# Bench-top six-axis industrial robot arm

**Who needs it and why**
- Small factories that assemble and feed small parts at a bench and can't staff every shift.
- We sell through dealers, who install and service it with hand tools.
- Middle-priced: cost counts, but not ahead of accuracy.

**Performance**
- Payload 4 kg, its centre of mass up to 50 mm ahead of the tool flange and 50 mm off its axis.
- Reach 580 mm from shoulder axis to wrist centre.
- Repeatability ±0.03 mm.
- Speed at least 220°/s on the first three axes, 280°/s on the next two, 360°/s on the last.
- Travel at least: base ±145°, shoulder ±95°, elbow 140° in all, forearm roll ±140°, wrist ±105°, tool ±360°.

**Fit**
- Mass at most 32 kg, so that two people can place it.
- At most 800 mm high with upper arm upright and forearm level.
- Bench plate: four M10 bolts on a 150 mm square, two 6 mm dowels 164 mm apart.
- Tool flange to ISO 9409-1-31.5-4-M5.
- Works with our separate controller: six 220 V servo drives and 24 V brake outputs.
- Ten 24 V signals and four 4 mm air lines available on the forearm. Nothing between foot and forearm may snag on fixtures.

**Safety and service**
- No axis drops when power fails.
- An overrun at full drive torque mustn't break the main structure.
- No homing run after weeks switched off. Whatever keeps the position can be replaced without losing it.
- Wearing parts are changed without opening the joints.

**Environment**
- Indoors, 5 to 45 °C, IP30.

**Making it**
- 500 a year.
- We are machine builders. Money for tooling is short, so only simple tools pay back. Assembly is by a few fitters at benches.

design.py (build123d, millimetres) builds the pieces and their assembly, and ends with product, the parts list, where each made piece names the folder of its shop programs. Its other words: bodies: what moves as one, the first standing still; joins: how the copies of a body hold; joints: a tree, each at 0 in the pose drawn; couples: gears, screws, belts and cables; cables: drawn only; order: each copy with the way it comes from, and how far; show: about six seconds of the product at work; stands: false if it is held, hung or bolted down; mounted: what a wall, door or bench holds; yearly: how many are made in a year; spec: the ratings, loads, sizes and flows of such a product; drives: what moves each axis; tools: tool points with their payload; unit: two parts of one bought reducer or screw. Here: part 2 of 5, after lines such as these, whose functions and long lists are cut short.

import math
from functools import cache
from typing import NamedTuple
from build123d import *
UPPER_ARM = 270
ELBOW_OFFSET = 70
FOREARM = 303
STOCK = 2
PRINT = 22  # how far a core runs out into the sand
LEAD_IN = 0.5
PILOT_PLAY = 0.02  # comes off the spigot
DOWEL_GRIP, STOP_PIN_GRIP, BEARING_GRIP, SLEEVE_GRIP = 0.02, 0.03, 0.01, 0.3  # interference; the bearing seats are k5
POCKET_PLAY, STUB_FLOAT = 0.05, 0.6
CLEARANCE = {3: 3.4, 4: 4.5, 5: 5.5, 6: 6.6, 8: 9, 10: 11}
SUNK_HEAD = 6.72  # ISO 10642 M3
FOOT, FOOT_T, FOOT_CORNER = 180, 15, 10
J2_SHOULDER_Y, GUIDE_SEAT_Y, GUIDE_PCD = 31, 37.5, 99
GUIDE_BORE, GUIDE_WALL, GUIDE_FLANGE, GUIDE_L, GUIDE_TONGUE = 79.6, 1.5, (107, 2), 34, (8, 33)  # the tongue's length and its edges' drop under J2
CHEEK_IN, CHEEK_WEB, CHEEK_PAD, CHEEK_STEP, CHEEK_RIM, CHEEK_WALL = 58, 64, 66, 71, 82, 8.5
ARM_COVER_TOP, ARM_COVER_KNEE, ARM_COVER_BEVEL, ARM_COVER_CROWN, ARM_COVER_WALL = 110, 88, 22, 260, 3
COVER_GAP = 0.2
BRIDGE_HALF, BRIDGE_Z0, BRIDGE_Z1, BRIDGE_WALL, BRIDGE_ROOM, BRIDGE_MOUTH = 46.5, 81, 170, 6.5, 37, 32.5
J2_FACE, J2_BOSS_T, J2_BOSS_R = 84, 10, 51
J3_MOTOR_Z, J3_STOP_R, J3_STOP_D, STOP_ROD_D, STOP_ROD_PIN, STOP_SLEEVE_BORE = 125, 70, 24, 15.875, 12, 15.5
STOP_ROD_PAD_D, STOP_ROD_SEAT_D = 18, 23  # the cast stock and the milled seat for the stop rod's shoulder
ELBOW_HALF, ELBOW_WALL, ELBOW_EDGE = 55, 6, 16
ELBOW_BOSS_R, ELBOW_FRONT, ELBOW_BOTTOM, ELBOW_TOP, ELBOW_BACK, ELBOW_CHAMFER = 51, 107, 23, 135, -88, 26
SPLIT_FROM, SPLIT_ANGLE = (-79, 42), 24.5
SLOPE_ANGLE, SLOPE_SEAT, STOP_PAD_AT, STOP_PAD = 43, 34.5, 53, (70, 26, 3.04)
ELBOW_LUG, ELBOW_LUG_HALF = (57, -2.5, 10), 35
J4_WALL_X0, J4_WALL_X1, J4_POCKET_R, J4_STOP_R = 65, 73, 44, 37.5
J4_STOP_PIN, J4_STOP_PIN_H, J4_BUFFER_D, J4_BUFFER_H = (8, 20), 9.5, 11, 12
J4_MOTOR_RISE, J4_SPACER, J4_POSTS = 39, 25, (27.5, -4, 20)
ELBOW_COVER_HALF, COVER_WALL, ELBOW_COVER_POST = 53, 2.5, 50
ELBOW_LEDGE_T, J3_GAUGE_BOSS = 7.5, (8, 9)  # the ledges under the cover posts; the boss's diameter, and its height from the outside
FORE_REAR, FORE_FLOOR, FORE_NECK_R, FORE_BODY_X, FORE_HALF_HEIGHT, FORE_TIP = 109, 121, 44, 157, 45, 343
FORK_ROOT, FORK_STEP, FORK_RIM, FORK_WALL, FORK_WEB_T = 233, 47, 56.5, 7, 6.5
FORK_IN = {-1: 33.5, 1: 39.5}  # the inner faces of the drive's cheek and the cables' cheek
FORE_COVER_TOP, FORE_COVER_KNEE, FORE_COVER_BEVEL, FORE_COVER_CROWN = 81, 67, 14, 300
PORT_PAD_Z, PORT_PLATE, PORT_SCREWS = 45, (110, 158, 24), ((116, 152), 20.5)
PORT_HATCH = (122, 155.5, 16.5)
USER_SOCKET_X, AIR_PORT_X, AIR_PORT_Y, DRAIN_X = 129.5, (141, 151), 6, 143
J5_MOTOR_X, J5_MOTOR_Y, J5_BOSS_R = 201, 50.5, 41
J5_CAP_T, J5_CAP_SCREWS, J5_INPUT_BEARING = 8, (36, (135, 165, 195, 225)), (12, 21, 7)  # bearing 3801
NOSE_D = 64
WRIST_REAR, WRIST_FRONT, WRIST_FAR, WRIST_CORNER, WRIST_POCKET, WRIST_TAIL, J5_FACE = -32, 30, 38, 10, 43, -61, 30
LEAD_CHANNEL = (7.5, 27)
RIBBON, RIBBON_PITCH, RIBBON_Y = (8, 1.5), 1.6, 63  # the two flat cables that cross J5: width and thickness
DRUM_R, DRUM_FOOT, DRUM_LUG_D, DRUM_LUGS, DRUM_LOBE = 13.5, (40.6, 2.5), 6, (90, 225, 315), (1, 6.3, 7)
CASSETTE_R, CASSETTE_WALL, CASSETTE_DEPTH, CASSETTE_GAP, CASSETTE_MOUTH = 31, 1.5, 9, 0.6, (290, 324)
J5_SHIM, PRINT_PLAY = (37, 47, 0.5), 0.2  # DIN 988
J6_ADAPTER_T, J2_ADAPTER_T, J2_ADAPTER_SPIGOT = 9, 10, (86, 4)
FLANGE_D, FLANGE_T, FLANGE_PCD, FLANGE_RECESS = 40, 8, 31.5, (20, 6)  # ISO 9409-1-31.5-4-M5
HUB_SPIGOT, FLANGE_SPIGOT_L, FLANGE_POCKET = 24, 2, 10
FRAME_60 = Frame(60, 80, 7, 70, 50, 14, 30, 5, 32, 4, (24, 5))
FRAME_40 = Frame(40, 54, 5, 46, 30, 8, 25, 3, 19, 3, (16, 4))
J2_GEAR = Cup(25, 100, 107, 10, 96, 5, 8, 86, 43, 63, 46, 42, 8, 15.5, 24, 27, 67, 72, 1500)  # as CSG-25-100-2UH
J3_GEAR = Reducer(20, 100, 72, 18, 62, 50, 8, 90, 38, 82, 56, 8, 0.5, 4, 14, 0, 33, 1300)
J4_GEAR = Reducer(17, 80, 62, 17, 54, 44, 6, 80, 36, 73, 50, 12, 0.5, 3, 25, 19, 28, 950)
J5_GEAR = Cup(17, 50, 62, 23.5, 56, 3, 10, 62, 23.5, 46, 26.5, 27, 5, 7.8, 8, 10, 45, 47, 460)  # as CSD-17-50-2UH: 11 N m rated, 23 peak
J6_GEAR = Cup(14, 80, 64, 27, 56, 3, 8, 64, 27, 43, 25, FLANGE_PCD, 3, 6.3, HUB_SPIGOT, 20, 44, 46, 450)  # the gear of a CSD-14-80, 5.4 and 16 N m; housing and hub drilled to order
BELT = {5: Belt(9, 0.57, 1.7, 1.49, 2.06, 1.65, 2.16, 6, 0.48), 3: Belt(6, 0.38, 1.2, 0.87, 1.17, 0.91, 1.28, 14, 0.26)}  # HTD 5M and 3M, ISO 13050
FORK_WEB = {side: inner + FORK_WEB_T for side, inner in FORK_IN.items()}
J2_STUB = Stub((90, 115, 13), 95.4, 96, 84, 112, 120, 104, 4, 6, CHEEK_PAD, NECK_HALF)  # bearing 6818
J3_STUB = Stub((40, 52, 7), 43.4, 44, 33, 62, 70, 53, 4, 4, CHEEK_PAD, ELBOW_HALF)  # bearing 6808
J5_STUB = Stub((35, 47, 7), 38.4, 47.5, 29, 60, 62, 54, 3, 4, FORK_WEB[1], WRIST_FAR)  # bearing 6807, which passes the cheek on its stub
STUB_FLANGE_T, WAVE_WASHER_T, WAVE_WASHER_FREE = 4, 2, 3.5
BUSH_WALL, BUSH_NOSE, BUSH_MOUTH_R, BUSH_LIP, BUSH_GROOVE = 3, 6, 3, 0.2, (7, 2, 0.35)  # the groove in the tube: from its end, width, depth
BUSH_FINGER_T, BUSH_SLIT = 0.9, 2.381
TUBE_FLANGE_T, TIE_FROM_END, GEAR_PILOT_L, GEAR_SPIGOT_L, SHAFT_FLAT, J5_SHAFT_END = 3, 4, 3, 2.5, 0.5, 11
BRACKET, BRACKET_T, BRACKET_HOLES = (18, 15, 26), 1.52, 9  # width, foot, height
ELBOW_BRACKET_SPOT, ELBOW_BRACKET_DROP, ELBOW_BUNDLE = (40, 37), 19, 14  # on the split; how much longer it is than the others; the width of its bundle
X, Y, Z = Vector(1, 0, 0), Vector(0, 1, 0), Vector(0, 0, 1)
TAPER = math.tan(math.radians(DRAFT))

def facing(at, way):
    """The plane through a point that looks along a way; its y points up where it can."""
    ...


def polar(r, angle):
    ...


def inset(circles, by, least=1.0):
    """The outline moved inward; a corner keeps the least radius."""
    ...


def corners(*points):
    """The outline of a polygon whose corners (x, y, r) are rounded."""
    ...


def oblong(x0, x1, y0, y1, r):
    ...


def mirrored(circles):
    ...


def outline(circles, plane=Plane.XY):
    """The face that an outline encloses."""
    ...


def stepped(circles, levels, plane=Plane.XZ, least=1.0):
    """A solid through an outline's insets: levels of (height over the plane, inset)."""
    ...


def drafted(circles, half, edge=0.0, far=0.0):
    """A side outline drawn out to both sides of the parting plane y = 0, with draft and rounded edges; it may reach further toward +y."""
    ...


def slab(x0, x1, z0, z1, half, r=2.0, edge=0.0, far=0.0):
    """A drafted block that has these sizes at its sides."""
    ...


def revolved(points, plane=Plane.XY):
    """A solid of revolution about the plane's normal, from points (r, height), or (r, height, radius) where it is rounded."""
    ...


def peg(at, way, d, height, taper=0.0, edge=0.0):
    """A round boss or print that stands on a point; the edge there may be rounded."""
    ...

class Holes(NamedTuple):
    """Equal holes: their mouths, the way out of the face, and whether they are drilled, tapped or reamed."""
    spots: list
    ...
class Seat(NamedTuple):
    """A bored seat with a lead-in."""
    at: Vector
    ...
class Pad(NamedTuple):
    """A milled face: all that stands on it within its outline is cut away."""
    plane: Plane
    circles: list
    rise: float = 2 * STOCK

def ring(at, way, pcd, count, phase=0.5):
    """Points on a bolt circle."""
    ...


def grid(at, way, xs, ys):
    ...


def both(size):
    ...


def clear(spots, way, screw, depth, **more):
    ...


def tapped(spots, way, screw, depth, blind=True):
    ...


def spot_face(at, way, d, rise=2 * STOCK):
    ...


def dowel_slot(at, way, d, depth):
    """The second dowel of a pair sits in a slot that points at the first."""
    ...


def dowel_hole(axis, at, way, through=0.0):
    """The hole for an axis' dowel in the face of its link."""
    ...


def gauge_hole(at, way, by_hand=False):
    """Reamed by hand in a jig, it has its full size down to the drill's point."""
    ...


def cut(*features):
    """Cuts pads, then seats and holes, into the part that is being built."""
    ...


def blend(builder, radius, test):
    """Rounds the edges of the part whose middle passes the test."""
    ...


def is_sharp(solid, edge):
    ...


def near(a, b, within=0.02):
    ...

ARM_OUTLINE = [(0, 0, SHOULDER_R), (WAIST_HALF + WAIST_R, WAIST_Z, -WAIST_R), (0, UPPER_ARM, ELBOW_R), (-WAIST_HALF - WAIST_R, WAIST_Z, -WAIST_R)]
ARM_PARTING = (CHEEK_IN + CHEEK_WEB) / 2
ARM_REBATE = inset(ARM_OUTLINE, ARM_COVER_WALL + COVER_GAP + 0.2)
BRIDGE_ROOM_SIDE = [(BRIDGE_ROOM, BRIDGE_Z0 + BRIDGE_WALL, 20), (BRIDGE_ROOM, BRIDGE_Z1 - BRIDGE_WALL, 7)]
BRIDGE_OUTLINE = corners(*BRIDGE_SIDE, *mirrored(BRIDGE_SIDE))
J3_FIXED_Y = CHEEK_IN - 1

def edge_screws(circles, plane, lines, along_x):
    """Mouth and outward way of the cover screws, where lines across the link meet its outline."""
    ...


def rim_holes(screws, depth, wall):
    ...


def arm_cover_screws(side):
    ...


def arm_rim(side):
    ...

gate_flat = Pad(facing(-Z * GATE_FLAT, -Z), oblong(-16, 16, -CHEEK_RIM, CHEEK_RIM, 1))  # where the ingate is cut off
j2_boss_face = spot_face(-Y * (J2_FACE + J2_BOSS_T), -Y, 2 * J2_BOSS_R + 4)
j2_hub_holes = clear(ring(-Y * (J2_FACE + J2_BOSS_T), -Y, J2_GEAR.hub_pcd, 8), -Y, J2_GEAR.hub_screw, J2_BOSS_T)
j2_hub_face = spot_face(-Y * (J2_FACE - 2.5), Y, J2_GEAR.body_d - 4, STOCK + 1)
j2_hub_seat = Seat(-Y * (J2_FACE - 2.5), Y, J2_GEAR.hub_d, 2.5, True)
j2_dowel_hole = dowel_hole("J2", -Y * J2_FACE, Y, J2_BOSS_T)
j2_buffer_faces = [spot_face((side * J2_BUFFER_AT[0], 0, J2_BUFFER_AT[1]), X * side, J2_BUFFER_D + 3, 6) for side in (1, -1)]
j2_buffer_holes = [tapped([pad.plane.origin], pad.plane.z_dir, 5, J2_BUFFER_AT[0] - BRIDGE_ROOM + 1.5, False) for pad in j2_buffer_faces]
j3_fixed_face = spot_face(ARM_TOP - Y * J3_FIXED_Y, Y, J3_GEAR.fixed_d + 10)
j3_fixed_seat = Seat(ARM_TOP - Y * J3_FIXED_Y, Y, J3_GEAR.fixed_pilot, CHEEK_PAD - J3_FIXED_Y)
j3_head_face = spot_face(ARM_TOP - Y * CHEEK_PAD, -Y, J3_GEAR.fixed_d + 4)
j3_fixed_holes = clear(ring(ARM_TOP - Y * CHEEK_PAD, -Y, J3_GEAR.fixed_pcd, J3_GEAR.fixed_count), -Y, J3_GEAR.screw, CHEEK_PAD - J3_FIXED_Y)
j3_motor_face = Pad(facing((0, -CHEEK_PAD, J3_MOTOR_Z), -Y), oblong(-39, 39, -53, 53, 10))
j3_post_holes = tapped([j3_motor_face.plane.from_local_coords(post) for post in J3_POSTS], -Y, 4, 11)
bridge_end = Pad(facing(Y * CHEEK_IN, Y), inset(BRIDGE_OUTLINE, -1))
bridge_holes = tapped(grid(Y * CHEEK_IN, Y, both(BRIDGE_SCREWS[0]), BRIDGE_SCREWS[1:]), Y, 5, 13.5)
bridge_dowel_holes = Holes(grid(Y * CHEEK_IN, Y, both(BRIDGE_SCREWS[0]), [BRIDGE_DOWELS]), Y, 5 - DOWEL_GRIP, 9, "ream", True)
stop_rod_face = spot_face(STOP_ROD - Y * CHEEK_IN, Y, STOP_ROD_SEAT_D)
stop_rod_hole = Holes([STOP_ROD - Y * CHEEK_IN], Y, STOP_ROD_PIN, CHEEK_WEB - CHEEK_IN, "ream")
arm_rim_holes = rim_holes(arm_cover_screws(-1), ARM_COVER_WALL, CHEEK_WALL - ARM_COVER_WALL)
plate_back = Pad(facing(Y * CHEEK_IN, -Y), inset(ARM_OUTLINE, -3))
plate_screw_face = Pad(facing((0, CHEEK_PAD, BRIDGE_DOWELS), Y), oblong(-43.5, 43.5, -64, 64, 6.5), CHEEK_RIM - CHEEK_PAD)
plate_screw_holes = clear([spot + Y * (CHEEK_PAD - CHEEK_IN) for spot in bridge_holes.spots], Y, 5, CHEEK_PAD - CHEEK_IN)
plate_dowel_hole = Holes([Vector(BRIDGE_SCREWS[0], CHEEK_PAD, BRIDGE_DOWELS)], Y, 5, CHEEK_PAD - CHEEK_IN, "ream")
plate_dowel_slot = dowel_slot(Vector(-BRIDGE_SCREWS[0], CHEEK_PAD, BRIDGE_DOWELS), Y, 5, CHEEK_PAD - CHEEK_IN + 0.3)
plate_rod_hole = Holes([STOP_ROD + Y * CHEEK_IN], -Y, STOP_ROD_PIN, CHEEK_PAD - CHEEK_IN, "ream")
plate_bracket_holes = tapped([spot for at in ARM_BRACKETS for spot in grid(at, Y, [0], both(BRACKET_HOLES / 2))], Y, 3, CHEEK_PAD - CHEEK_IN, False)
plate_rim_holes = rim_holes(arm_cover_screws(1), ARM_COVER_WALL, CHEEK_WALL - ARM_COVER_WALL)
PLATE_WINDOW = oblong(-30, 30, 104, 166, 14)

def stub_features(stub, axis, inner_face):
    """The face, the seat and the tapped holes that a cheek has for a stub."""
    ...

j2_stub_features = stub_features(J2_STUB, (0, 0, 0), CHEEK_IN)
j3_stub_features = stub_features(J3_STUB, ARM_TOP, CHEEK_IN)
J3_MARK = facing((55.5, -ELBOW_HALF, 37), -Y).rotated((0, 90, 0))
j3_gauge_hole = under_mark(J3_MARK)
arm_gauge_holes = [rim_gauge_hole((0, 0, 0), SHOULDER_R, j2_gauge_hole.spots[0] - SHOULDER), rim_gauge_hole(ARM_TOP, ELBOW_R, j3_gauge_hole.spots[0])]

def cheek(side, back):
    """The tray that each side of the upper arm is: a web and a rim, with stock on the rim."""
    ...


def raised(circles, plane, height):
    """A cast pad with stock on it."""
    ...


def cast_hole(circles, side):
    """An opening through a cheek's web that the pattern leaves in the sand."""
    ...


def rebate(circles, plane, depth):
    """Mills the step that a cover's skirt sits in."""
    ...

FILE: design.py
@cache
def upper_arm_skin():
    span = ARM_PARTING + CHEEK_IN + STOCK
    with BuildPart() as skin:
        add(cheek(-1, CHEEK_IN))
        add(stepped(BRIDGE_OUTLINE, [(ARM_PARTING, 0), (ARM_PARTING - span, span * TAPER)]))
        add(peg(-Y * ARM_PARTING, -Y, 2 * J2_BOSS_R + 1, J2_FACE + J2_BOSS_T + STOCK - ARM_PARTING, 1.5 * TAPER))
        blend(skin, 3, lambda p: near(math.hypot(p.X, p.Z), J2_BOSS_R, 1) and near(p.Y, -CHEEK_WEB))
        add(raised([(0, 0, J3_GEAR.fixed_d / 2)], j3_head_face.plane, CHEEK_PAD - CHEEK_WEB))
        add(raised([(0, 0, J3_GEAR.fixed_d / 2 + 1)], j3_fixed_face.plane, CHEEK_IN - J3_FIXED_Y))
        add(raised(inset(j3_motor_face.circles, 3), j3_motor_face.plane, CHEEK_PAD - CHEEK_WEB))
        add(raised([(0, 0, STOP_ROD_PAD_D / 2)], stop_rod_face.plane, 0))
        add(cast_hole([(0, UPPER_ARM, J3_GEAR.fixed_pilot / 2 - STOCK)], -1), mode=Mode.SUBTRACT)
    return skin.part


@cache
def upper_arm_cores():
    window, mouth = (oblong(-half, half, J3_MOTOR_Z - 33, J3_MOTOR_Z + 33, 8) for half in (BRIDGE_MOUTH + 3, BRIDGE_MOUTH))
    with BuildPart() as bridge_core:
        add(stepped(window, [(CHEEK_PAD + PRINT, 0.7), (ARM_PARTING, 0), (CHEEK_IN - 17, 0)]))
        add(stepped(mouth, [(22 - CHEEK_IN, -0.9), (-CHEEK_IN - PRINT, 0.6)]))
        add(stepped(corners(*BRIDGE_ROOM_SIDE, *mirrored(BRIDGE_ROOM_SIDE)), [(CHEEK_IN - 12, 4), (CHEEK_IN - 16, 0.3), (24 - CHEEK_IN, 2), (20 - CHEEK_IN, 5)], least=2))
    with BuildPart() as hub_core:
        recess_r = J2_GEAR.body_d / 2 + 2.5
        add(revolved([(0, CHEEK_IN - PRINT), (recess_r - 0.5, CHEEK_IN - PRINT), (recess_r, ARM_PARTING), (recess_r - 0.5, J2_FACE - 1.5, 2.5),
                      (J2_GEAR.body_d / 2 - 3, J2_FACE - 1.5, 2), (J2_GEAR.body_d / 2 - 6, J2_FACE - 2.5 - STOCK), (0, J2_FACE - 2.5 - STOCK)], Plane.XZ))
    return bridge_core.part, hub_core.part


@cache
def make_upper_arm():
    with BuildPart() as arm:
        add(upper_arm_skin())
        add(list(upper_arm_cores()), mode=Mode.SUBTRACT)
        cut(j2_boss_face, j3_head_face, j3_motor_face, j2_hub_holes, j3_fixed_holes, j3_post_holes)
        rim = arm_rim(-1)
        extrude(outline(rim.circles, rim.plane) - outline([(0, 0, J2_BOSS_R + 3)], rim.plane), rim.rise, dir=-Y, mode=Mode.SUBTRACT)
        rebate(ARM_REBATE, facing(-Y * CHEEK_STEP, -Y), CHEEK_RIM - CHEEK_STEP)
        cut(bridge_end, j2_hub_face, j3_fixed_face, stop_rod_face, j2_hub_seat, j3_fixed_seat, j2_dowel_hole, bridge_holes, bridge_dowel_holes, stop_rod_hole)
        cut(gate_flat, *j2_buffer_faces, *j2_buffer_holes, *arm_rim_holes, *arm_gauge_holes)
    return arm.part


@cache
def arm_plate_skin():
    with BuildPart() as skin:
        add(cheek(1, CHEEK_IN - STOCK))
        for stub, (face_pad, _, _) in ((J2_STUB, j2_stub_features), (J3_STUB, j3_stub_features)):
            add(raised([(0, 0, stub.flange_d / 2 + 1)], face_pad.plane, CHEEK_PAD - CHEEK_WEB))
        add(raised(oblong(-30, 30, -61, 61, 6), plate_screw_face.plane, CHEEK_PAD - CHEEK_WEB))
        add(raised(oblong(-45, 45, -33, 33, 6), plate_screw_face.plane, CHEEK_PAD - CHEEK_WEB))
        for window in ([(0, 0, J2_STUB.way / 2 - STOCK)], [(0, UPPER_ARM, J3_STUB.way / 2 - STOCK)], PLATE_WINDOW):
            add(cast_hole(window, 1), mode=Mode.SUBTRACT)
    return skin.part


@cache
def make_arm_plate():
    with BuildPart() as plate:
        add(arm_plate_skin())
        cut(plate_back, arm_rim(1), plate_screw_face, *j2_stub_features, *j3_stub_features)
        rebate(ARM_REBATE, facing(Y * CHEEK_STEP, Y), CHEEK_RIM - CHEEK_STEP)
        cut(gate_flat, plate_screw_holes, plate_dowel_hole, plate_dowel_slot, plate_rod_hole, plate_bracket_holes, *plate_rim_holes)
    return plate.part


# ---------------------------------------------------------------- elbow, about J3

SPLIT_WAY = Vector(-math.sin(math.radians(SPLIT_ANGLE)), 0, math.cos(math.radians(SPLIT_ANGLE)))
SPLIT = Plane((SPLIT_FROM[0], 0, SPLIT_FROM[1]), x_dir=Y.cross(SPLIT_WAY), z_dir=SPLIT_WAY)
SLOPE_WAY = Vector(-math.cos(math.radians(SLOPE_ANGLE)), 0, -math.sin(math.radians(SLOPE_ANGLE)))
SLOPE_UP = Y.cross(SLOPE_WAY)
J4_LINE = Vector(0, 0, ELBOW_OFFSET)
J3_OUTPUT_Y = J3_FIXED_Y - J3_GEAR.length
J3_WALL_T = 11
COVER_POSTS, COVER_POSTS_Y = (58, 165), 39
MARK_PAD_FRONT = J3_MARK.origin.X + 11


def on_slope(out, up):
    point = SLOPE_WAY * out + SLOPE_UP * up
    return point.X, point.Z


ELBOW_OUTLINE = corners((ELBOW_FRONT + 40, ELBOW_BOTTOM - 0.5, 20), (ELBOW_FRONT + 40, ELBOW_TOP, 20), (ELBOW_BACK + 2, ELBOW_TOP, 28), (ELBOW_BACK - 2, 84, 130),
                        (*on_slope(SLOPE_SEAT + 2, 76), 34), (*on_slope(SLOPE_SEAT + 2, -28), 20), (36, ELBOW_BOTTOM - 0.5, 4))
elbow_front = Pad(facing(J4_LINE + X * ELBOW_FRONT, X), oblong(-ELBOW_HALF - 4, ELBOW_HALF + 4, -54, 68, 10), 3 * STOCK)
j4_wall_face = spot_face(J4_LINE + X * J4_WALL_X1, X, 2 * J4_POCKET_R, ELBOW_FRONT - J4_WALL_X1)
j4_wall_seat = Seat(J4_LINE + X * J4_WALL_X1, X, J4_GEAR.fixed_pilot, J4_WALL_X1 - J4_WALL_X0)
j4_wall_holes = clear(ring(J4_LINE + X * J4_WALL_X1, X, J4_GEAR.fixed_pcd, J4_GEAR.fixed_count), X, J4_GEAR.screw, J4_WALL_X1 - J4_WALL_X0)
j4_post_holes = tapped(grid(J4_LINE + X * J4_WALL_X1, X, both(J4_POSTS[0]), J4_POSTS[1:]), X, 4, J4_WALL_X1 - J4_WALL_X0, False)
j4_pin_hole = Holes([J4_LINE + X * J4_WALL_X1 - Z * J4_STOP_R], X, J4_STOP_PIN[0] - STOP_PIN_GRIP, J4_WALL_X1 - J4_WALL_X0 + STOCK, "ream")
j4_wall_back = spot_face(J4_LINE + X * J4_WALL_X0, -X, 77)
j3_output_face = spot_face(-Y * J3_OUTPUT_Y, -Y, J3_GEAR.flange_d + 2, ELBOW_HALF - J3_OUTPUT_Y + 1)
j3_output_seat = Seat(-Y * J3_OUTPUT_Y, -Y, J3_GEAR.flange_pilot, J3_WALL_T)
j3_output_holes = tapped(ring(-Y * J3_OUTPUT_Y, -Y, J3_GEAR.flange_pcd, J3_GEAR.flange_count), -Y, J3_GEAR.screw, J3_WALL_T, False)
j3_dowel_hole = dowel_hole("J3", j3_output_seat.at, -Y)
j3_bearing_seat = Seat(Y * ELBOW_HALF, Y, J3_STUB.bearing[1], J3_STUB.bearing[2] + WAVE_WASHER_T, True)
split_face = Pad(SPLIT, oblong(-12, 218, -ELBOW_HALF - 4, ELBOW_HALF + 4, 10), 3 * STOCK)
split_holes = tapped([SPLIT.from_local_coords((u, y)) for u in COVER_POSTS for y in both(COVER_POSTS_Y)], SPLIT_WAY, 4, 9)
elbow_bracket_holes = tapped([SPLIT.from_local_coords(Vector(ELBOW_BRACKET_SPOT) + X * u) for u in both(BRACKET_HOLES / 2)], SPLIT_WAY, 3, ELBOW_LEDGE_T, False)
STOP_PAD_PLANE = facing(SLOPE_WAY * SLOPE_SEAT + SLOPE_UP * STOP_PAD_AT, SLOPE_WAY)
stop_pad_face = Pad(STOP_PAD_PLANE, oblong(-ELBOW_HALF - 8, ELBOW_HALF + 8, -STOP_PAD[1] / 2 - 0.5, STOP_PAD[1] / 2 + 15, 7))
stop_pad_holes = tapped(grid(STOP_PAD_PLANE.origin + SLOPE_UP * 6, SLOPE_WAY, both(24), [0]), SLOPE_WAY, 3, ELBOW_WALL, False)
j4_gauge_hole = gauge_hole(J4_LINE + Vector(ELBOW_FRONT - 7, -ELBOW_HALF, 15), -Y)


def under_split(height):
    """All that lies under a drafted face this far over the split."""
    points = [SPLIT.from_local_coords((u, 0, h)) for u, h in ((-80, -200), (300, -200), (300, height), (-80, height))]
    return drafted(corners(*[(p.X, p.Z, 5) for p in points]), 2 * ELBOW_HALF)


def chamfers(by, start=25):
    """The two lower edges that are taken off in front of the boss."""
    reach, low = ELBOW_HALF - ELBOW_CHAMFER - by * math.sqrt(2), ELBOW_BOTTOM
    plane = Plane.YZ.offset(start)
    return [Solid.extrude(Face(Wire.make_polygon([plane.from_local_coords(p)
                                                  for p in ((side * (reach - 8), low - 8), (side * (reach + 50), low - 8), (side * (reach + 50), low + 50))])),
                                                  X * 130) for side in (1, -1)]


@cache
def elbow_skin():
    with BuildPart() as skin:
        add(drafted(ELBOW_OUTLINE, ELBOW_HALF, ELBOW_EDGE))
        add(chamfers(0), mode=Mode.SUBTRACT)
        add(drafted([(0, 0, ELBOW_BOSS_R + 1)], ELBOW_HALF, 2))
        add(drafted([(ELBOW_LUG[0] - 12, ELBOW_LUG[1], ELBOW_LUG[2] + 0.3), (*ELBOW_LUG[:2], ELBOW_LUG[2] + 0.3)], ELBOW_LUG_HALF, 4))
        add(slab(15, MARK_PAD_FRONT, J3_MARK.origin.Z - 13, J3_MARK.origin.Z + 16, ELBOW_HALF, 2.5))
        add(slab(-FOOT, ELBOW_FRONT + STOCK, -FOOT, FOOT, ELBOW_HALF + 1), mode=Mode.INTERSECT)
        add(under_split(STOCK + ELBOW_HALF * TAPER), mode=Mode.INTERSECT)
    return skin.part


@cache
def elbow_core():
    half, boss_r = ELBOW_HALF - ELBOW_WALL - 1, ELBOW_BOSS_R - ELBOW_WALL
    with BuildPart() as core:
        add(drafted(inset(ELBOW_OUTLINE, ELBOW_WALL + 0.5, 12), half, ELBOW_EDGE - ELBOW_WALL))
        add(chamfers(ELBOW_WALL, MARK_PAD_FRONT - ELBOW_WALL), mode=Mode.SUBTRACT)  # the zero mark's pad is hollow
        add(peg(j3_gauge_hole.spots[0] + Y * J3_GAUGE_BOSS[1], -Y, *J3_GAUGE_BOSS, edge=1), mode=Mode.SUBTRACT)
        add(peg(-Y * (J3_OUTPUT_Y - J3_WALL_T), -Y, 2 * ELBOW_BOSS_R + 1, ELBOW_HALF), mode=Mode.SUBTRACT)
        add(revolved([(0, J3_WALL_T - J3_OUTPUT_Y), (boss_r, J3_WALL_T - J3_OUTPUT_Y, 3), (boss_r, half, 3), (0, half)], facing((0, 0, 0), Y)))
        add(peg(Y * (ELBOW_HALF - 12), Y, J3_STUB.bearing[1] + 12, ELBOW_HALF), mode=Mode.SUBTRACT)
        split(bisect_by=Plane.YZ.offset(J4_WALL_X0 - STOCK), keep=Keep.BOTTOM)
        for spot in split_holes.spots[:2]:
            rear = COVER_POSTS[0] - ELBOW_BRACKET_SPOT[0] + 11 if spot.Y > 0 else 8  # the far ledge also carries the harness bracket
            extrude(outline(oblong(-rear, 8, -7, 20, 6.5), Plane(spot, x_dir=SPLIT.x_dir * (1 if spot.Y > 0 else -1), z_dir=SPLIT_WAY).offset(-ELBOW_LEDGE_T)), 40, dir=SPLIT_WAY,
                    mode=Mode.SUBTRACT)
        add(peg(J4_LINE + X * (J4_WALL_X1 + STOCK), X, 2 * (J4_POCKET_R - STOCK), FOOT, edge=3))
        add(peg(J4_LINE + X * (J4_WALL_X0 - 2 * STOCK), X, J4_GEAR.fixed_pilot - 2 * STOCK, FOOT))
        add(slab(J4_WALL_X1 + STOCK + 0.5, J4_WALL_X1 + 21, ELBOW_OFFSET, FOOT, 22, 4, 3))
        add(under_split(STOCK + ELBOW_HALF * TAPER + 0.5), mode=Mode.INTERSECT)
        top = [SPLIT.from_local_coords(p) for p in ((3, 0, STOCK + 0.5), (192, 0, STOCK + 0.5), (192, 0, PRINT), (3, 0, PRINT))]
        add(drafted(corners(*[(p.X, p.Z, 2) for p in top]), ELBOW_HALF - 3))
        add(slab(-FOOT, ELBOW_FRONT + PRINT, -FOOT, 2 * FOOT, ELBOW_HALF + 1), mode=Mode.INTERSECT)
        add(peg((0, 0, 0), -Y, J3_GEAR.flange_pilot - 2 * STOCK, ELBOW_HALF))
        add(peg(-Y * (J3_OUTPUT_Y + STOCK), -Y, J3_GEAR.flange_d - STOCK, ELBOW_HALF - J3_OUTPUT_Y + PRINT, TAPER, 3))
        add(peg(Y * 30, Y, J3_STUB.bearing[1] - 5, ELBOW_HALF - 30 + PRINT, TAPER))
    return core.part


@cache
def make_elbow_housing():
    with BuildPart() as elbow:
        add(elbow_skin())
        add(elbow_core(), mode=Mode.SUBTRACT)
        cut(elbow_front, j4_wall_face, j4_wall_seat, split_face, split_holes, elbow_bracket_holes, j4_wall_back, j4_wall_holes, j4_post_holes, j4_pin_hole)
        cut(j3_output_face, j3_output_seat, j3_output_holes, j3_dowel_hole, j3_bearing_seat, stop_pad_face, stop_pad_holes, j3_gauge_hole, j4_gauge_hole)
    return elbow.part


# ---------------------------------------------------------------- forearm, on the J4 line

FORE_OUTLINE = [(FORE_BODY_X + 9, 9 - FORE_HALF_HEIGHT, 9), (228, 400 - FORE_HALF_HEIGHT, 400), (FORE_TIP - 35, -6.5, 35),
                (FORE_TIP - 35, 6.5, 35), (228, FORE_HALF_HEIGHT - 400, 400), (FORE_BODY_X + 9, FORE_HALF_HEIGHT - 9, 9)]
FORE_REBATE = inset(FORE_OUTLINE, COVER_WALL + COVER_GAP + 0.2)
WRIST_POINT = Vector(FOREARM, 0, 0)
J5_POSTS = (12, 28.5)
FORE_BRACKET = Vector(261, FORK_WEB[1], -12)
SOCKET_BRACKETS = {"J5": Vector(FORK_ROOT - 3, FORK_WEB[1], 0.5), "J6": Vector(FORK_ROOT - 3, FORK_WEB[1], -22)}
DRIVE_TRAY = [(FORE_BODY_X + 10, -35, 3), (FOREARM - 36, -31, 4.5), (FOREARM, 0, -J5_BOSS_R), (FOREARM - 36, 31, 4.5), (FORE_BODY_X + 10, 35, 3)]


def fore_plane(side, height):
    return facing(Y * side * height, Y * side)


def fore_outline(side, circles):
    return mirrored(circles) if side > 0 else circles


def fore_cover_screws(side):
    return edge_screws(fore_outline(side, FORE_OUTLINE), fore_plane(side, FORK_RIM - 4.5), (FORE_BODY_X + 15, FOREARM - 42, FOREARM - 7), False)


fore_rear = spot_face(X * FORE_REAR, -X, 2 * FORE_NECK_R + 14, 3 * STOCK)
fore_seat = Seat(X * FORE_REAR, -X, J4_GEAR.flange_pilot, FORE_FLOOR - FORE_REAR)
fore_holes = tapped(ring(X * FORE_REAR, -X, J4_GEAR.flange_pcd, J4_GEAR.flange_count, J4_GEAR.phase), -X, J4_GEAR.screw, 8.5)
j4_dowel_hole = dowel_hole("J4", fore_seat.at, -X)
fore_rims = {side: Pad(fore_plane(side, FORK_RIM), fore_outline(side, inset(FORE_OUTLINE, -4))) for side in (1, -1)}
j5_gear_seat = Seat(WRIST_POINT - Y * FORK_RIM, -Y, J5_GEAR.body_d, FORK_RIM - FORK_IN[-1])
j5_cap_holes = tapped([facing(j5_gear_seat.at, -Y).from_local_coords(polar(J5_CAP_SCREWS[0], angle)) for angle in J5_CAP_SCREWS[1]], -Y, 4, 10)
j5_motor_face = Pad(facing((J5_MOTOR_X, -J5_MOTOR_Y, 0), -Y), oblong(-27, 27, -37, 37, 7), FORK_RIM - J5_MOTOR_Y)
j5_post_holes = tapped(grid(j5_motor_face.plane.origin, -Y, both(J5_POSTS[0]), both(J5_POSTS[1])), -Y, 4, 8)
j5_stub_features = stub_features(J5_STUB, WRIST_POINT, FORK_IN[1])
fore_bracket_face = Pad(facing(FORE_BRACKET, Y), oblong(-14, 14, -14, 14, 7))
fore_bracket_holes = tapped(grid(FORE_BRACKET, Y, both(BRACKET_HOLES / 2), [0]), Y, 3, FORK_WEB_T, False)
socket_bracket_face = Pad(facing(SOCKET_BRACKETS["J5"], Y), oblong(-14, 14, -36, 15, 6.5), FORK_RIM - FORK_WEB[1])
socket_bracket_holes = tapped([spot for at in SOCKET_BRACKETS.values() for spot in grid(at, Y, [0], both(BRACKET_HOLES / 2))], Y, 3, 7.5)
port_face = Pad(facing((0, 0, PORT_PAD_Z), Z), oblong(FORE_REAR - 8, FORE_BODY_X + 8, -PORT_PLATE[2] - 3, PORT_PLATE[2] + 3, 7))
port_plate_holes = tapped(grid((0, 0, PORT_PAD_Z), Z, PORT_SCREWS[0], both(PORT_SCREWS[1])), Z, 3, 6)
drain_hole = tapped([Vector(DRAIN_X, 0, -FORE_NECK_R)], -Z, 3, 6, False)
fore_gauge_holes = [gauge_hole((FORE_REAR + 6, -FORE_NECK_R, 0), -Y), gauge_hole((FOREARM, -FORK_WEB[-1], 42), Z)]
fore_rim_holes = {side: rim_holes(fore_cover_screws(side), COVER_WALL, FORK_WALL - COVER_WALL + 1) for side in (1, -1)}


@cache
def forearm_skin():
    top = FORK_RIM + STOCK
    with BuildPart() as skin:
        add(drafted(inset(FORE_OUTLINE, -FORK_STEP * TAPER), top))
        add(revolved([(0, FORE_REAR - 6), (FORE_NECK_R, FORE_REAR - 6), (FORE_NECK_R, FORE_BODY_X + 2), (0, FORE_BODY_X + 2)], Plane.YZ))
        add(slab(FORE_REAR - 6, FORE_BODY_X + 4, 30, PORT_PAD_Z + STOCK, PORT_PLATE[2], 4, 1.5))
        add(slab(FORE_REAR - STOCK, 2 * FOREARM, -FOOT, FOOT, top + 1), mode=Mode.INTERSECT)
        for side, tray in ((-1, DRIVE_TRAY), (-1, [(FOREARM, 0, J5_GEAR.body_d / 2 - STOCK - 0.6)]), (1, fore_outline(1, inset(FORE_OUTLINE, FORK_WALL, 3)))):
            with BuildPart(mode=Mode.PRIVATE) as hollow:
                add(stepped(tray, [(FORK_WEB[side] - 0.5, 0), (top + 1, -0.6)], fore_plane(side, 0)))
                fillet(hollow.edges().group_by(Axis.Y)[0 if side > 0 else -1], 2)
            add(hollow.part, mode=Mode.SUBTRACT)
        for pad in (j5_stub_features[0], fore_bracket_face, socket_bracket_face):
            add(raised(inset(pad.circles, 3), pad.plane, 1))
        add(stepped(oblong(-20, 20, -40, 40, 3), [(FORK_WEB[-1] - J5_MOTOR_Y - 1, -1), (STOCK, 0)], j5_motor_face.plane))
    return skin.part


@cache
def forearm_cores():
    with BuildPart() as fork_core:
        add(slab(FORK_ROOT + 1, FORE_TIP + PRINT, -FORE_HALF_HEIGHT - PRINT, FORE_HALF_HEIGHT + PRINT, FORK_IN[-1], 9, 8, FORK_IN[1]))
    with BuildPart() as body_core:
        add(slab(FORE_BODY_X + 6.5, FORK_ROOT - 6.5, -38.5, 38.5, FORK_IN[-1], 6, 4, FORK_IN[1]))
        add(revolved([(0, FORE_FLOOR), (FORE_NECK_R - 6, FORE_FLOOR, 2), (FORE_NECK_R - 6, FORE_BODY_X + 1, 4), (FORK_IN[-1] - 1.5, FORE_BODY_X + 12),
                      (0, FORE_BODY_X + 12)], Plane.YZ))
        add(peg(X * (FORE_REAR - 2 * PRINT), X, J4_GEAR.flange_pilot - 2 * STOCK, 3 * PRINT))
        add(slab(FORE_REAR - PRINT, 2 * FOREARM, -FOOT, FOOT, FORK_RIM), mode=Mode.INTERSECT)
        add(slab(PORT_HATCH[0] + 0.3, PORT_HATCH[1] - 0.3, 20, PORT_PAD_Z + PRINT, PORT_HATCH[2], 3, 2.5))
        add(stepped(oblong(J5_MOTOR_X - 28, J5_MOTOR_X + 24, -22.5, 22.5, 5), [(FORK_IN[-1] - 2, 0), (FORK_RIM + 10, 0.7)]))
        add(stepped(oblong(FORE_BODY_X + 10, J5_MOTOR_X + 22, -33, 33, 5), [(2 - FORK_IN[1], 0), (-FORK_RIM - 10, 0.7)]))
    return fork_core.part, body_core.part

@cache
def make_forearm():
    with BuildPart() as forearm:
        add(forearm_skin())
        add(list(forearm_cores()), mode=Mode.SUBTRACT)
        cut(fore_rear, fore_seat, fore_holes, j4_dowel_hole, port_face, port_plate_holes, drain_hole, *fore_gauge_holes)
        cut(fore_rims[-1], j5_motor_face, j5_gear_seat, j5_cap_holes, j5_post_holes)
        cut(fore_rims[1], *j5_stub_features, fore_bracket_face, fore_bracket_holes, socket_bracket_face, socket_bracket_holes)
        for side in (1, -1):
            rebate(fore_outline(side, FORE_REBATE), fore_plane(side, FORK_STEP), FORK_RIM - FORK_STEP)
            cut(*fore_rim_holes[side])
    return forearm.part


# ---------------------------------------------------------------- covers

def crowned(circles, rim, knee, top, bevel, crown, along, wall=0.0):
    """The outside of a side cover, or with a wall the room in it: a skirt, a bevel and a crowned face."""
    lean, slant = (knee - rim) * TAPER, wall * (math.sqrt(2) - 1)
    middle = outline(circles, Plane.XZ).center()
    with BuildPart() as dome:
        add(stepped(circles, [(rim - bool(wall), wall), (knee - slant, wall + lean), (top + 2 - slant, wall + bevel + 2)], least=8 - wall))
        add(peg(middle + Y * (crown - top) - along * FOOT * 2, along, 2 * (crown - wall), 4 * FOOT), mode=Mode.INTERSECT)
        blend(dome, 12 - wall, lambda p: near(-p.Y, knee - slant))
        fillet(dome.faces().sort_by(Axis.Y)[0].edges(), 7 - wall)
    return dome.part


def sunk_holes(screws, wall):
    return [clear([spot - way * 0.15], way, 3, wall, countersink=SUNK_HEAD) for spot, way in screws]


arm_cover_holes = sunk_holes(arm_cover_screws(-1), ARM_COVER_WALL)
fore_cover_holes = sunk_holes(fore_cover_screws(-1), COVER_WALL)


@cache
def arm_cover_body(wall=0.0):
    return crowned(ARM_OUTLINE, CHEEK_STEP + COVER_GAP, ARM_COVER_KNEE, ARM_COVER_TOP, ARM_COVER_BEVEL, ARM_COVER_CROWN, Z, wall)


@cache
def fore_cover_body(wall=0.0):
    return crowned(FORE_OUTLINE, FORK_STEP + COVER_GAP, FORE_COVER_KNEE, FORE_COVER_TOP, FORE_COVER_BEVEL, FORE_COVER_CROWN, X, wall)


@cache
def make_arm_cover():
    with BuildPart() as cover:
        add(arm_cover_body())
        add(arm_cover_body(ARM_COVER_WALL), mode=Mode.SUBTRACT)
        cut(*arm_cover_holes)
    return cover.part


@cache
def make_forearm_cover():
    with BuildPart() as cover:
        add(fore_cover_body())
        add(fore_cover_body(COVER_WALL), mode=Mode.SUBTRACT)
        cut(*fore_cover_holes)
    return cover.part


COVER_SCREW_LEVELS = (ELBOW_COVER_POST, ELBOW_COVER_POST, 0, 0)


@cache
def elbow_cover_body(wall=0.0):
    """The wedge over the split, or with a wall the room in it."""
    half, lean = ELBOW_COVER_HALF - wall, math.tan(math.radians(1.5))
    across = Plane(SPLIT.from_local_coords((-60, 0, 0)), x_dir=Y, z_dir=SPLIT.x_dir)
    with BuildPart() as wedge:
        extrude(outline(inset(ELBOW_OUTLINE, wall + 0.5), Plane.XZ), 2 * half, both=True)
        with BuildSketch(across):
            Polygon((half + 40 * lean, -40), (half - 120 * lean, 120), (120 * lean - half, 120), (-half - 40 * lean, -40), align=None)
        extrude(amount=2 * FOOT, mode=Mode.INTERSECT)
        blend(wedge, ELBOW_EDGE - 2 - wall, lambda p: abs(p.Y) > half - 4 and SPLIT.to_local_coords(p).Z > -25 and p.X < ELBOW_FRONT and min(e.distance_to((p.X, 0,
                p.Z)) for e in outline(inset(ELBOW_OUTLINE, wall + 0.5), Plane.XZ).edges()) < 0.05)
        split(bisect_by=SPLIT.offset(-bool(wall)))
        front = SPLIT.from_local_coords(((ELBOW_FRONT - SPLIT_FROM[0]) / SPLIT.x_dir.X - 1 - wall, 0, 0))
        split(bisect_by=Plane(front, z_dir=SPLIT.x_dir + SPLIT_WAY * 0.1), keep=Keep.BOTTOM)
    return wedge.part


def cover_wells(grown=0.0):
    """The wells that the elbow cover's screws sit in; grown by a wall, their bosses."""
    return [peg(spot + SPLIT_WAY * (level + (0 if grown else COVER_WALL)), SPLIT_WAY, 8.5 + 2 * grown, 40, -TAPER)
            for spot, level in zip(split_holes.spots, COVER_SCREW_LEVELS)]


def cover_screw_holes():
    return [peg(spot + SPLIT_WAY * (level - 0.5), SPLIT_WAY, CLEARANCE[4], COVER_WALL + 1) for spot, level in zip(split_holes.spots, COVER_SCREW_LEVELS)]


@cache
def elbow_cover_room():
    with BuildPart() as room:
        add(elbow_cover_body(COVER_WALL))
        add(cover_wells(0.6 * COVER_WALL), mode=Mode.SUBTRACT)
        fillet([e for e in room.edges() if SPLIT.to_local_coords(e @ 0.5).Z > 1 and is_sharp(room.part, e)], 0.7)
    return room.part


@cache
def make_elbow_cover():
    with BuildPart() as cover:
        add(elbow_cover_body())
        add(elbow_cover_room(), mode=Mode.SUBTRACT)
        add(cover_wells() + cover_screw_holes(), mode=Mode.SUBTRACT)
    return cover.part


# ---------------------------------------------------------------- wrist, about J5

J6_LINE_X = WRIST_FRONT + J6_ADAPTER_T
WRIST_MID, WRIST_HALF = (WRIST_FAR - NOSE_D / 2) / 2, (WRIST_FAR + NOSE_D / 2) / 2
WRIST_OUTLINE = oblong(-NOSE_D / 2, WRIST_FAR, -NOSE_D / 2, NOSE_D / 2, WRIST_CORNER)
WRIST_ROOM = oblong(-WRIST_POCKET / 2, WRIST_POCKET / 2, -WRIST_POCKET / 2, WRIST_POCKET / 2, 6.5)
WRIST_CHANNEL = oblong(LEAD_CHANNEL[1] - 16, LEAD_CHANNEL[1], *both(LEAD_CHANNEL[0]), 5)
TAIL_SCREWS, TAIL_FLANGE, TAIL_WALL = (15, 27.5), 2.5, 2
wrist_front_holes = tapped(ring(X * WRIST_FRONT, X, J6_GEAR.pcd, J6_GEAR.count), X, J6_GEAR.screw, 7.2)
wrist_dowel_holes = Holes(grid(X * WRIST_FRONT, X, [0], both(J6_GEAR.pcd / 2)), X, 3 - DOWEL_GRIP, 5.5, "ream", True)
wrist_rear_holes = tapped(grid((WRIST_REAR, WRIST_MID, 0), -X, both(TAIL_SCREWS[0]), both(TAIL_SCREWS[1])), -X, 3, 6.5)
wrist_hub_seat = Seat(-Y * NOSE_D / 2, -Y, J5_GEAR.hub_d, NOSE_D / 2 - J5_FACE, True)
wrist_hub_holes = clear(ring(-Y * (WRIST_POCKET / 2 - 0.5), Y, J5_GEAR.hub_pcd, 8), Y, J5_GEAR.hub_screw, J5_FACE - WRIST_POCKET / 2 + 0.5, counterbore=(9, 5.5))
j5_dowel_hole = dowel_hole("J5", -Y * J5_FACE, -Y)
wrist_bearing_seat = Seat(Y * WRIST_FAR, Y, J5_STUB.bearing[1], J5_STUB.bearing[2] + WAVE_WASHER_T + J5_SHIM[2], True)
DRUM_Y = WRIST_FAR - wrist_bearing_seat.depth - DRUM_FOOT[1]
drum_notches = [Pad(facing(Y * DRUM_Y, Y), [(*polar(DRUM_FOOT[0] / 2 - back, angle), DRUM_LUG_D / 2 + PRINT_PLAY) for back in (0.2, 4)], DRUM_FOOT[1]) for angle in DRUM_LUGS]
wrist_cable_way = spot_face(Y * (WRIST_POCKET / 2 - 3), Y, J5_STUB.bearing[1] - 6, WRIST_FAR - WRIST_POCKET / 2 + 3)
wrist_gauge_hole = gauge_hole((WRIST_FRONT / 2, 0, NOSE_D / 2), Z, True)  # for J5, and with the flange's pin hole for J6


@cache
def make_wrist_housing():
    with BuildPart() as wrist:
        extrude(outline(WRIST_OUTLINE, Plane.YZ.offset(WRIST_REAR)), WRIST_FRONT - WRIST_REAR, dir=X)
        for room in (WRIST_ROOM, WRIST_CHANNEL):
            extrude(outline(room, Plane.YZ.offset(WRIST_REAR)), WRIST_FRONT - WRIST_REAR, dir=X, mode=Mode.SUBTRACT)
        cut(wrist_front_holes, wrist_dowel_holes, wrist_rear_holes, wrist_hub_seat, wrist_hub_holes, j5_dowel_hole, wrist_bearing_seat, wrist_cable_way, *drum_notches, wrist_gauge_hole)
    return wrist.part


@cache
def tail_cap_body(wall=0.0):
    wide, high, length = LEAD_CHANNEL[1] - WRIST_MID + TAIL_WALL - wall, WRIST_POCKET / 2 + TAIL_WALL - wall, WRIST_REAR - WRIST_TAIL - wall
    with BuildPart() as cup:
        add(stepped(oblong(-wide, wide, -high, high, 8 - wall), [(-bool(wall), 0), (length, length * TAPER)]))
        fillet(cup.edges().group_by(Axis.Y)[0], 4 - wall)
        if not wall:
            add(stepped(oblong(-WRIST_HALF, WRIST_HALF, -NOSE_D / 2, NOSE_D / 2, WRIST_CORNER), [(0, 0.3), (TAIL_FLANGE, 0.4)]))
            blend(cup, 1, lambda p: near(-p.Y, TAIL_FLANGE) and abs(p.X) < wide and abs(p.Z) < high)
    return cup.part


def tail_cap_holes():
    return [peg(spot + Y * 0.5, -Y, CLEARANCE[3], TAIL_FLANGE + 0.5) for spot in grid((0, 0, 0), -Y, both(TAIL_SCREWS[0]), both(TAIL_SCREWS[1]))]


@cache
def make_tail_cap():
    with BuildPart() as cap:
        add(tail_cap_body())
        add([tail_cap_body(TAIL_WALL), *tail_cap_holes()], mode=Mode.SUBTRACT)
    return cap.part


# ---------------------------------------------------------------- J5 cable cassette: two flat cables wind between a drum on the wrist and a cup on the stub

CASSETTE_Y = J5_STUB.cheek + STUB_FLANGE_T
CASSETTE_FLOOR, CASSETTE_FOOT_T = RIBBON_Y - CASSETTE_DEPTH / 2 - CASSETTE_Y, 2.5
CASSETTE_FEET = [Vector(*polar(J5_STUB.pcd / 2, angle)) for angle in (-90, 0, 90)]
DRUM_L, DRUM_TIE_Z = RIBBON_Y + CASSETTE_DEPTH / 2 + CASSETTE_GAP - DRUM_Y, CASSETTE_Y + 3.5 - DRUM_Y
DRUM_SCREWS, DRUM_BOSS, DRUM_PILOT = [DRUM_LOBE[:2], (-9, -3)], (7, 12), 2.4
CASSETTE_LID = [(0, 0, CASSETTE_R + 1)]


@cache
def make_cable_drum():
    """Its lugs lie in the wrist under the bearing's shim. The cables come up inside, are tied to its wall, and leave round the lobe."""
    bore, (foot_d, foot_t) = DRUM_R - CASSETTE_WALL, DRUM_FOOT
    with BuildPart() as drum:
        add(revolved([(bore, 0, 2), (foot_d / 2, 0), (foot_d / 2, foot_t), (DRUM_R, foot_t, 1), (DRUM_R, DRUM_L), (bore, DRUM_L)]))
        add([peg(polar(foot_d / 2 - 0.2, angle), Z, DRUM_LUG_D, foot_t) for angle in DRUM_LUGS])
        extrude(outline(oblong(DRUM_LOBE[0], 2 * DRUM_R, 0, 2 * DRUM_R, 1), Plane.XY.offset(DRUM_L)), CASSETTE_DEPTH + CASSETTE_GAP, dir=-Z, mode=Mode.SUBTRACT)
        with Locations(*[(DRUM_R, y, DRUM_TIE_Z) for y in both(RIBBON[0] / 2 + 1.2)]):
            Box(8, 2.4, 4, mode=Mode.SUBTRACT)
        for spot, d in zip(DRUM_SCREWS, (2 * DRUM_LOBE[2], DRUM_BOSS[0])):
            add(peg((*spot, DRUM_L), -Z, d, DRUM_BOSS[1]))
            add(peg((*spot, DRUM_L), -Z, DRUM_PILOT, DRUM_BOSS[1]), mode=Mode.SUBTRACT)
    return drum.part


@cache
def make_cassette():
    """A floor and a wall with a mouth, on three feet whose screws lie sunk under the floor."""
    with BuildPart() as cassette:
        with BuildSketch(Plane.XY.offset(CASSETTE_FLOOR)):
            Circle(CASSETTE_R + CASSETTE_WALL)
            Circle(DRUM_R + CASSETTE_GAP, mode=Mode.SUBTRACT)
        extrude(amount=-CASSETTE_WALL)
        with BuildSketch(Plane.XY.offset(CASSETTE_FLOOR)):
            with BuildLine(mode=Mode.PRIVATE):
                middle = CenterArc((0, 0), CASSETTE_R + CASSETTE_WALL / 2, CASSETTE_MOUTH[1], 360 + CASSETTE_MOUTH[0] - CASSETTE_MOUTH[1])
            SlotArc(middle, CASSETTE_WALL)
        extrude(amount=CASSETTE_DEPTH)
        for spot in CASSETTE_FEET:
            add(peg(spot, Z, 9.5, CASSETTE_FLOOR))
            add([peg(spot + Z * CASSETTE_FOOT_T, Z, 6.5, CASSETTE_FLOOR), peg(spot, Z, CLEARANCE[3], CASSETTE_FLOOR)], mode=Mode.SUBTRACT)
    return cassette.part


@cache
def make_cassette_lid():
    """It turns with the drum."""
    with BuildPart() as lid:
        with BuildSketch():
            add(outline(CASSETTE_LID))
            with Locations(*DRUM_SCREWS):
                Circle(CLEARANCE[3] / 2, mode=Mode.SUBTRACT)
        extrude(amount=CASSETTE_WALL)
    return lid.part


# ---------------------------------------------------------------- harness guide: it stands still in the turning J2 stub, and the harness is tied to its tongue

GUIDE_END, GUIDE_TAPER, GUIDE_SHUT_OFF = GUIDE_L + GUIDE_TONGUE[0], math.tan(math.radians(0.5)), math.tan(math.radians(3.5))
GUIDE_GATE_FLAT = GUIDE_FLANGE[0] / 2 - 1


@cache
def guide_body():
    (flange_d, flange_t), r = GUIDE_FLANGE, GUIDE_BORE / 2 + GUIDE_WALL
    with BuildPart() as sleeve:
        add(revolved([(0, 0), (flange_d / 2, 0), (flange_d / 2 - flange_t * TAPER, flange_t), (r, flange_t, 1), (r - (GUIDE_END - flange_t) * GUIDE_TAPER, GUIDE_END), (0, GUIDE_END)]))
        split(bisect_by=Plane(Y * GUIDE_GATE_FLAT, z_dir=Y + Z * TAPER), keep=Keep.BOTTOM)
    return sleeve.part


@cache
def guide_room():
    r, mouth = GUIDE_BORE / 2, GUIDE_BORE / 2 - GUIDE_L * GUIDE_TAPER
    return revolved([(0, -1), (r + 3, -1), (r + 3, 0), (r, 0, 2), (mouth, GUIDE_L), (mouth - (GUIDE_TONGUE[0] + 1) * GUIDE_SHUT_OFF, GUIDE_END + 1), (0, GUIDE_END + 1)])


def guide_cutaways():
    """The screw holes, and all of the end but the tongue."""
    beside_tongue = stepped(oblong(-GUIDE_BORE, GUIDE_BORE, -GUIDE_TONGUE[1], GUIDE_BORE, 2), [(GUIDE_L, 0), (GUIDE_END + 2, -0.2)], Plane.XY)
    return [beside_tongue, *[peg(spot, Z, CLEARANCE[3], GUIDE_FLANGE[1] + 1) for spot in ring(-Z * 0.5, Z, GUIDE_PCD, 3, 0.25)]]


@cache
def make_harness_guide():
    with BuildPart() as guide:
        add(guide_body())
        add([guide_room(), *guide_cutaways()], mode=Mode.SUBTRACT)
    return guide.part


# ---------------------------------------------------------------- turned pieces: a section of points (r, height), front end first

def turned(points):
    """Revolves a section about z in the part that is being built."""
    revolve(Face(Wire.make_polygon([(r, 0, h) for r, h in points])), Axis.Z)


def flange_section():
    """The flange is closed in the middle: it is the lid of the J6 reducer's grease room."""
    r, spigot, (recess, depth), c, end = FLANGE_D / 2, (HUB_SPIGOT - PILOT_PLAY) / 2, FLANGE_RECESS, LEAD_IN, -FLANGE_SPIGOT_L
    outside = [(r - c, FLANGE_T), (r, FLANGE_T - c), (r, 0), (spigot, 0), (spigot, end + c), (spigot - c, end)]
    front = [(recess / 2 + c, FLANGE_T), (recess / 2, FLANGE_T - c), (recess / 2, FLANGE_T - depth), (0, FLANGE_T - depth)]
    return outside, [*front, (0, 0), (FLANGE_POCKET / 2, 0), (FLANGE_POCKET / 2, end)]


FLANGE_SCREWS = [Vector(*polar(FLANGE_PCD / 2, pair + side * 14)) for pair in (180, 270, 360) for side in (-1, 1)]
flange_tool_holes = tapped(ring(Z * FLANGE_T, Z, FLANGE_PCD, 4), Z, 5, FLANGE_T, False)
flange_pin_hole = Holes([Vector(0, FLANGE_PCD / 2, FLANGE_T)], Z, 5, FLANGE_T, "ream")
j6_dowel_hole = dowel_hole("J6", Z * FLANGE_T, Z, FLANGE_T)
flange_screw_holes = clear([spot + Z * FLANGE_T for spot in FLANGE_SCREWS], Z, 3, FLANGE_T, counterbore=(6, 3.3))


def joined(outside, inside):
    return outside + inside[::-1]


@cache
def make_tool_flange():
    with BuildPart() as flange:  # ISO 9409-1-31.5-4-M5
        turned(joined(*flange_section()))
        cut(flange_tool_holes, flange_pin_hole, flange_screw_holes, j6_dowel_hole)
    return flange.part


def adapter_section(gear, frame, thickness, spigot=None):
    """A motor adapter: the reducer's face is at 0, the motor's at the top."""
    c, r, pilot, (seal_d, seal_l) = LEAD_IN, gear.flange_d / 2, (gear.pilot - PILOT_PLAY) / 2, frame.seal
    top, seat = thickness + (spigot[1] if spigot else 0), (spigot[0] - PILOT_PLAY) / 2 if spigot else 0
    outside = [(seat - c, top), (seat, top - c), (seat, thickness), (r, thickness)] if spigot else [(r, top)]
    outside += [(r, 0), (pilot, 0), (pilot, c - GEAR_SPIGOT_L), (pilot - c, -GEAR_SPIGOT_L)]
    floor, way = top - 3.5, frame.shaft / 2 + frame.key / 2 + 0.5
    return outside, [(frame.pilot / 2 + c, top), (frame.pilot / 2, top - c), (frame.pilot / 2, floor), (seal_d / 2 + c, floor), (seal_d / 2, floor - c),
                     (seal_d / 2, floor - seal_l), (way, floor - seal_l), (way, -GEAR_SPIGOT_L)]


def adapter_holes(gear, frame, thickness, spigot=None):
    top = thickness + (spigot[1] if spigot else 0)
    return [tapped(ring(Z * top, Z, frame.pcd, 4), Z, frame.screw, frame.flange_t + 1.1), clear(ring(Z * thickness, Z, gear.pcd, gear.count), Z, gear.screw, thickness)]


J2_ADAPTER = (J2_GEAR, FRAME_60, J2_ADAPTER_T, J2_ADAPTER_SPIGOT)
J6_ADAPTER = (J6_GEAR, FRAME_40, J6_ADAPTER_T)
j6_adapter_dowel_hole = Holes([Vector(J6_GEAR.pcd / 2, 0, J6_ADAPTER_T)], Z, 3, 5.5, "ream", True)
j6_adapter_dowel_slot = dowel_slot(Vector(-J6_GEAR.pcd / 2, 0, J6_ADAPTER_T), Z, 3, 5.5)


@cache
def make_j2_adapter():
    with BuildPart() as adapter:
        turned(joined(*adapter_section(*J2_ADAPTER)))
        cut(*adapter_holes(*J2_ADAPTER))
    return adapter.part


@cache
def make_j6_adapter():
    with BuildPart() as adapter:
        turned(joined(*adapter_section(*J6_ADAPTER)))
        cut(*adapter_holes(*J6_ADAPTER), j6_adapter_dowel_hole, j6_adapter_dowel_slot)
    return adapter.part


def stub_section(stub):
    """The flange's seating face is at 0, the flange below it; the bearing sits at the top. The stub floats in its cheek: the bearing lines it up with the reducer, then its screws clamp it."""
    c, seat, neck, bore = LEAD_IN, (stub.bearing[0] + BEARING_GRIP) / 2, stub.neck / 2, stub.bore / 2
    shoulder = stub.cheek - stub.link
    top = shoulder + stub.bearing[2]
    outside = [(seat - c, top), (seat, top - c), (seat, shoulder), (neck - c, shoulder), (neck, shoulder - c), (neck, 0), (stub.flange_d / 2, 0),
               (stub.flange_d / 2, -STUB_FLANGE_T)]
    return outside, [(bore + 0.8, top), (bore, top - 0.8), (bore, 1.5 - STUB_FLANGE_T), (bore + 1.5, -STUB_FLANGE_T)]


def stub_holes(stub):
    return Holes(ring(-Z * STUB_FLANGE_T, -Z, stub.pcd, stub.count), -Z, stub.screw + STUB_FLOAT + 0.2, STUB_FLANGE_T)


stub_cassette_holes = tapped(ring(-Z * STUB_FLANGE_T, -Z, J5_STUB.pcd, J5_STUB.count, 0), -Z, 3, STUB_FLANGE_T, False)


@cache
def make_stub(stub):
    with BuildPart() as hollow_stub:
        turned(joined(*stub_section(stub)))
        cut(stub_holes(stub))
        if stub is J5_STUB:
            cut(stub_cassette_holes)
    return hollow_stub.part


def tube_section(tube, gear):
    """The flange's seating face is at 0, the flange below it; the free end is at the top."""
    r, bore, flange, length = tube.d / 2, tube.bore / 2, tube.flange_d / 2, tube.length
    pilot, end = gear.shaft / 2, -TUBE_FLANGE_T - tube.neck
    outside = [(r, length), (r, 2), (pilot - LEAD_IN, 2), (pilot, 2 - LEAD_IN), (pilot, 0), (flange, 0), (flange, -TUBE_FLANGE_T), (r, -TUBE_FLANGE_T), (r, end)]
    return outside, [(bore + 0.4, length), (bore, length - 0.8), (bore, end + 0.8), (bore + 0.4, end)]


def tube_groove(tube):
    """The section of the groove that the bush snaps into."""
    (start, width, depth), r = BUSH_GROOVE, tube.d / 2
    return [(radius, tube.length - start - along) for radius, along in ((r - depth, width), (r, width), (r, 0), (r - depth, 0))]


def bush_section(tube):
    """The tube's end is at 0, the bell mouth at the top; its throat is narrower than the tube, so that the harness bears on acetal."""
    (start, width, depth), c = BUSH_GROOVE, LEAD_IN
    rim, seat, throat, barb, end = tube.d / 2 + BUSH_WALL, (tube.d + POCKET_PLAY) / 2, tube.bore / 2 - BUSH_LIP, -start - 0.15, 0.1 - start - width
    return ([(rim - c, BUSH_NOSE), (rim, BUSH_NOSE - c), (rim, 0), (seat + BUSH_FINGER_T, 0), (seat + BUSH_FINGER_T, end)],
            [(throat, BUSH_NOSE, BUSH_MOUTH_R), (throat, 0), (seat, 0), (seat, barb), (seat - depth, barb), (seat - depth, end + 1.2), (seat + depth, end)])


@cache
def make_tube_bush(tube):
    """Its fingers snap into the tube's groove."""
    with BuildPart() as bush:
        add(revolved(joined(*bush_section(tube))))
        with BuildSketch(), PolarLocations(tube.d / 2, tube.fingers):
            Rectangle(2 * BUSH_WALL, BUSH_SLIT)
        extrude(amount=-sum(BUSH_GROOVE[:2]), mode=Mode.SUBTRACT)
    return bush.part


def tube_cutaway(tube):
    """Half of the neck is milled off, so that a tie presses the harness into the other half."""
    reach, depth = tube.d / 2 + 5, 2 * TIE_FROM_END
    return Pad(facing(-Z * (TUBE_FLANGE_T + tube.neck - depth), -Z), oblong(-reach, reach, 0, reach, 4), depth)


def tube_holes(tube):
    return clear(ring(-Z * TUBE_FLANGE_T, -Z, tube.pcd, 4), -Z, 3, TUBE_FLANGE_T)


@cache
def make_cable_tube(tube, gear):
    with BuildPart() as cable_tube:
        turned(joined(*tube_section(tube, gear)))
        add(revolved(tube_groove(tube)), mode=Mode.SUBTRACT)
        cut(tube_holes(tube), tube_cutaway(tube))
    return cable_tube.part


def stop_rod_section():
    end, r, pin = CHEEK_WEB - 0.5, STOP_ROD_D / 2, (STOP_ROD_PIN - PILOT_PLAY) / 2
    half = [(pin - LEAD_IN, end), (pin, end - LEAD_IN), (pin, CHEEK_IN - 0.2), (r, CHEEK_IN - 0.2)]
    return half + [(radius, -h) for radius, h in half[::-1]], [(0, end), (0, -end)]


@cache
def make_stop_rod():
    with BuildPart() as rod:
        turned(joined(*stop_rod_section()))
    return rod.part


def tip_radius(pulley):
    return pulley.pitch * pulley.teeth / math.tau - BELT[pulley.pitch].pitch_line


def teeth_start(pulley):
    """Keyed pulleys have their flange at the end, those for hollow shafts beside the hub."""
    return pulley.flange_t if pulley.key else 0


def pulley_section(pulley):
    c, tip, flange, hub, bore = LEAD_IN, tip_radius(pulley), pulley.flange_d / 2, pulley.hub_d / 2, pulley.bore / 2
    shoulder = pulley.width + pulley.flange_t
    top = shoulder + pulley.hub_l
    rim = [(tip, shoulder), (tip, pulley.flange_t), (flange, pulley.flange_t), (flange, 0)] if pulley.key else [(flange, shoulder), (flange, pulley.width),
            (tip, pulley.width), (tip, 0)]
    return [(hub - c, top), (hub, top - c), (hub, shoulder), *rim], [(bore + c, top), (bore, top - c), (bore, c), (bore + c, 0)]


def groove(pulley):
    """The HTD groove on the x axis, as circles: a rounded tip, the root and the next tip; its flanks flare between them."""
    form, tip = BELT[pulley.pitch], tip_radius(pulley)
    root, reach = tip - form.depth + form.root_r, form.root_r + form.tip_r
    angle = math.radians(form.flank) + math.asin((reach - root * math.sin(math.radians(form.flank))) / (tip - form.tip_r))
    x, y = polar(tip - form.tip_r, math.degrees(angle))
    return [(x, -y, form.tip_r), (root, 0, -form.root_r), (x, y, form.tip_r)]
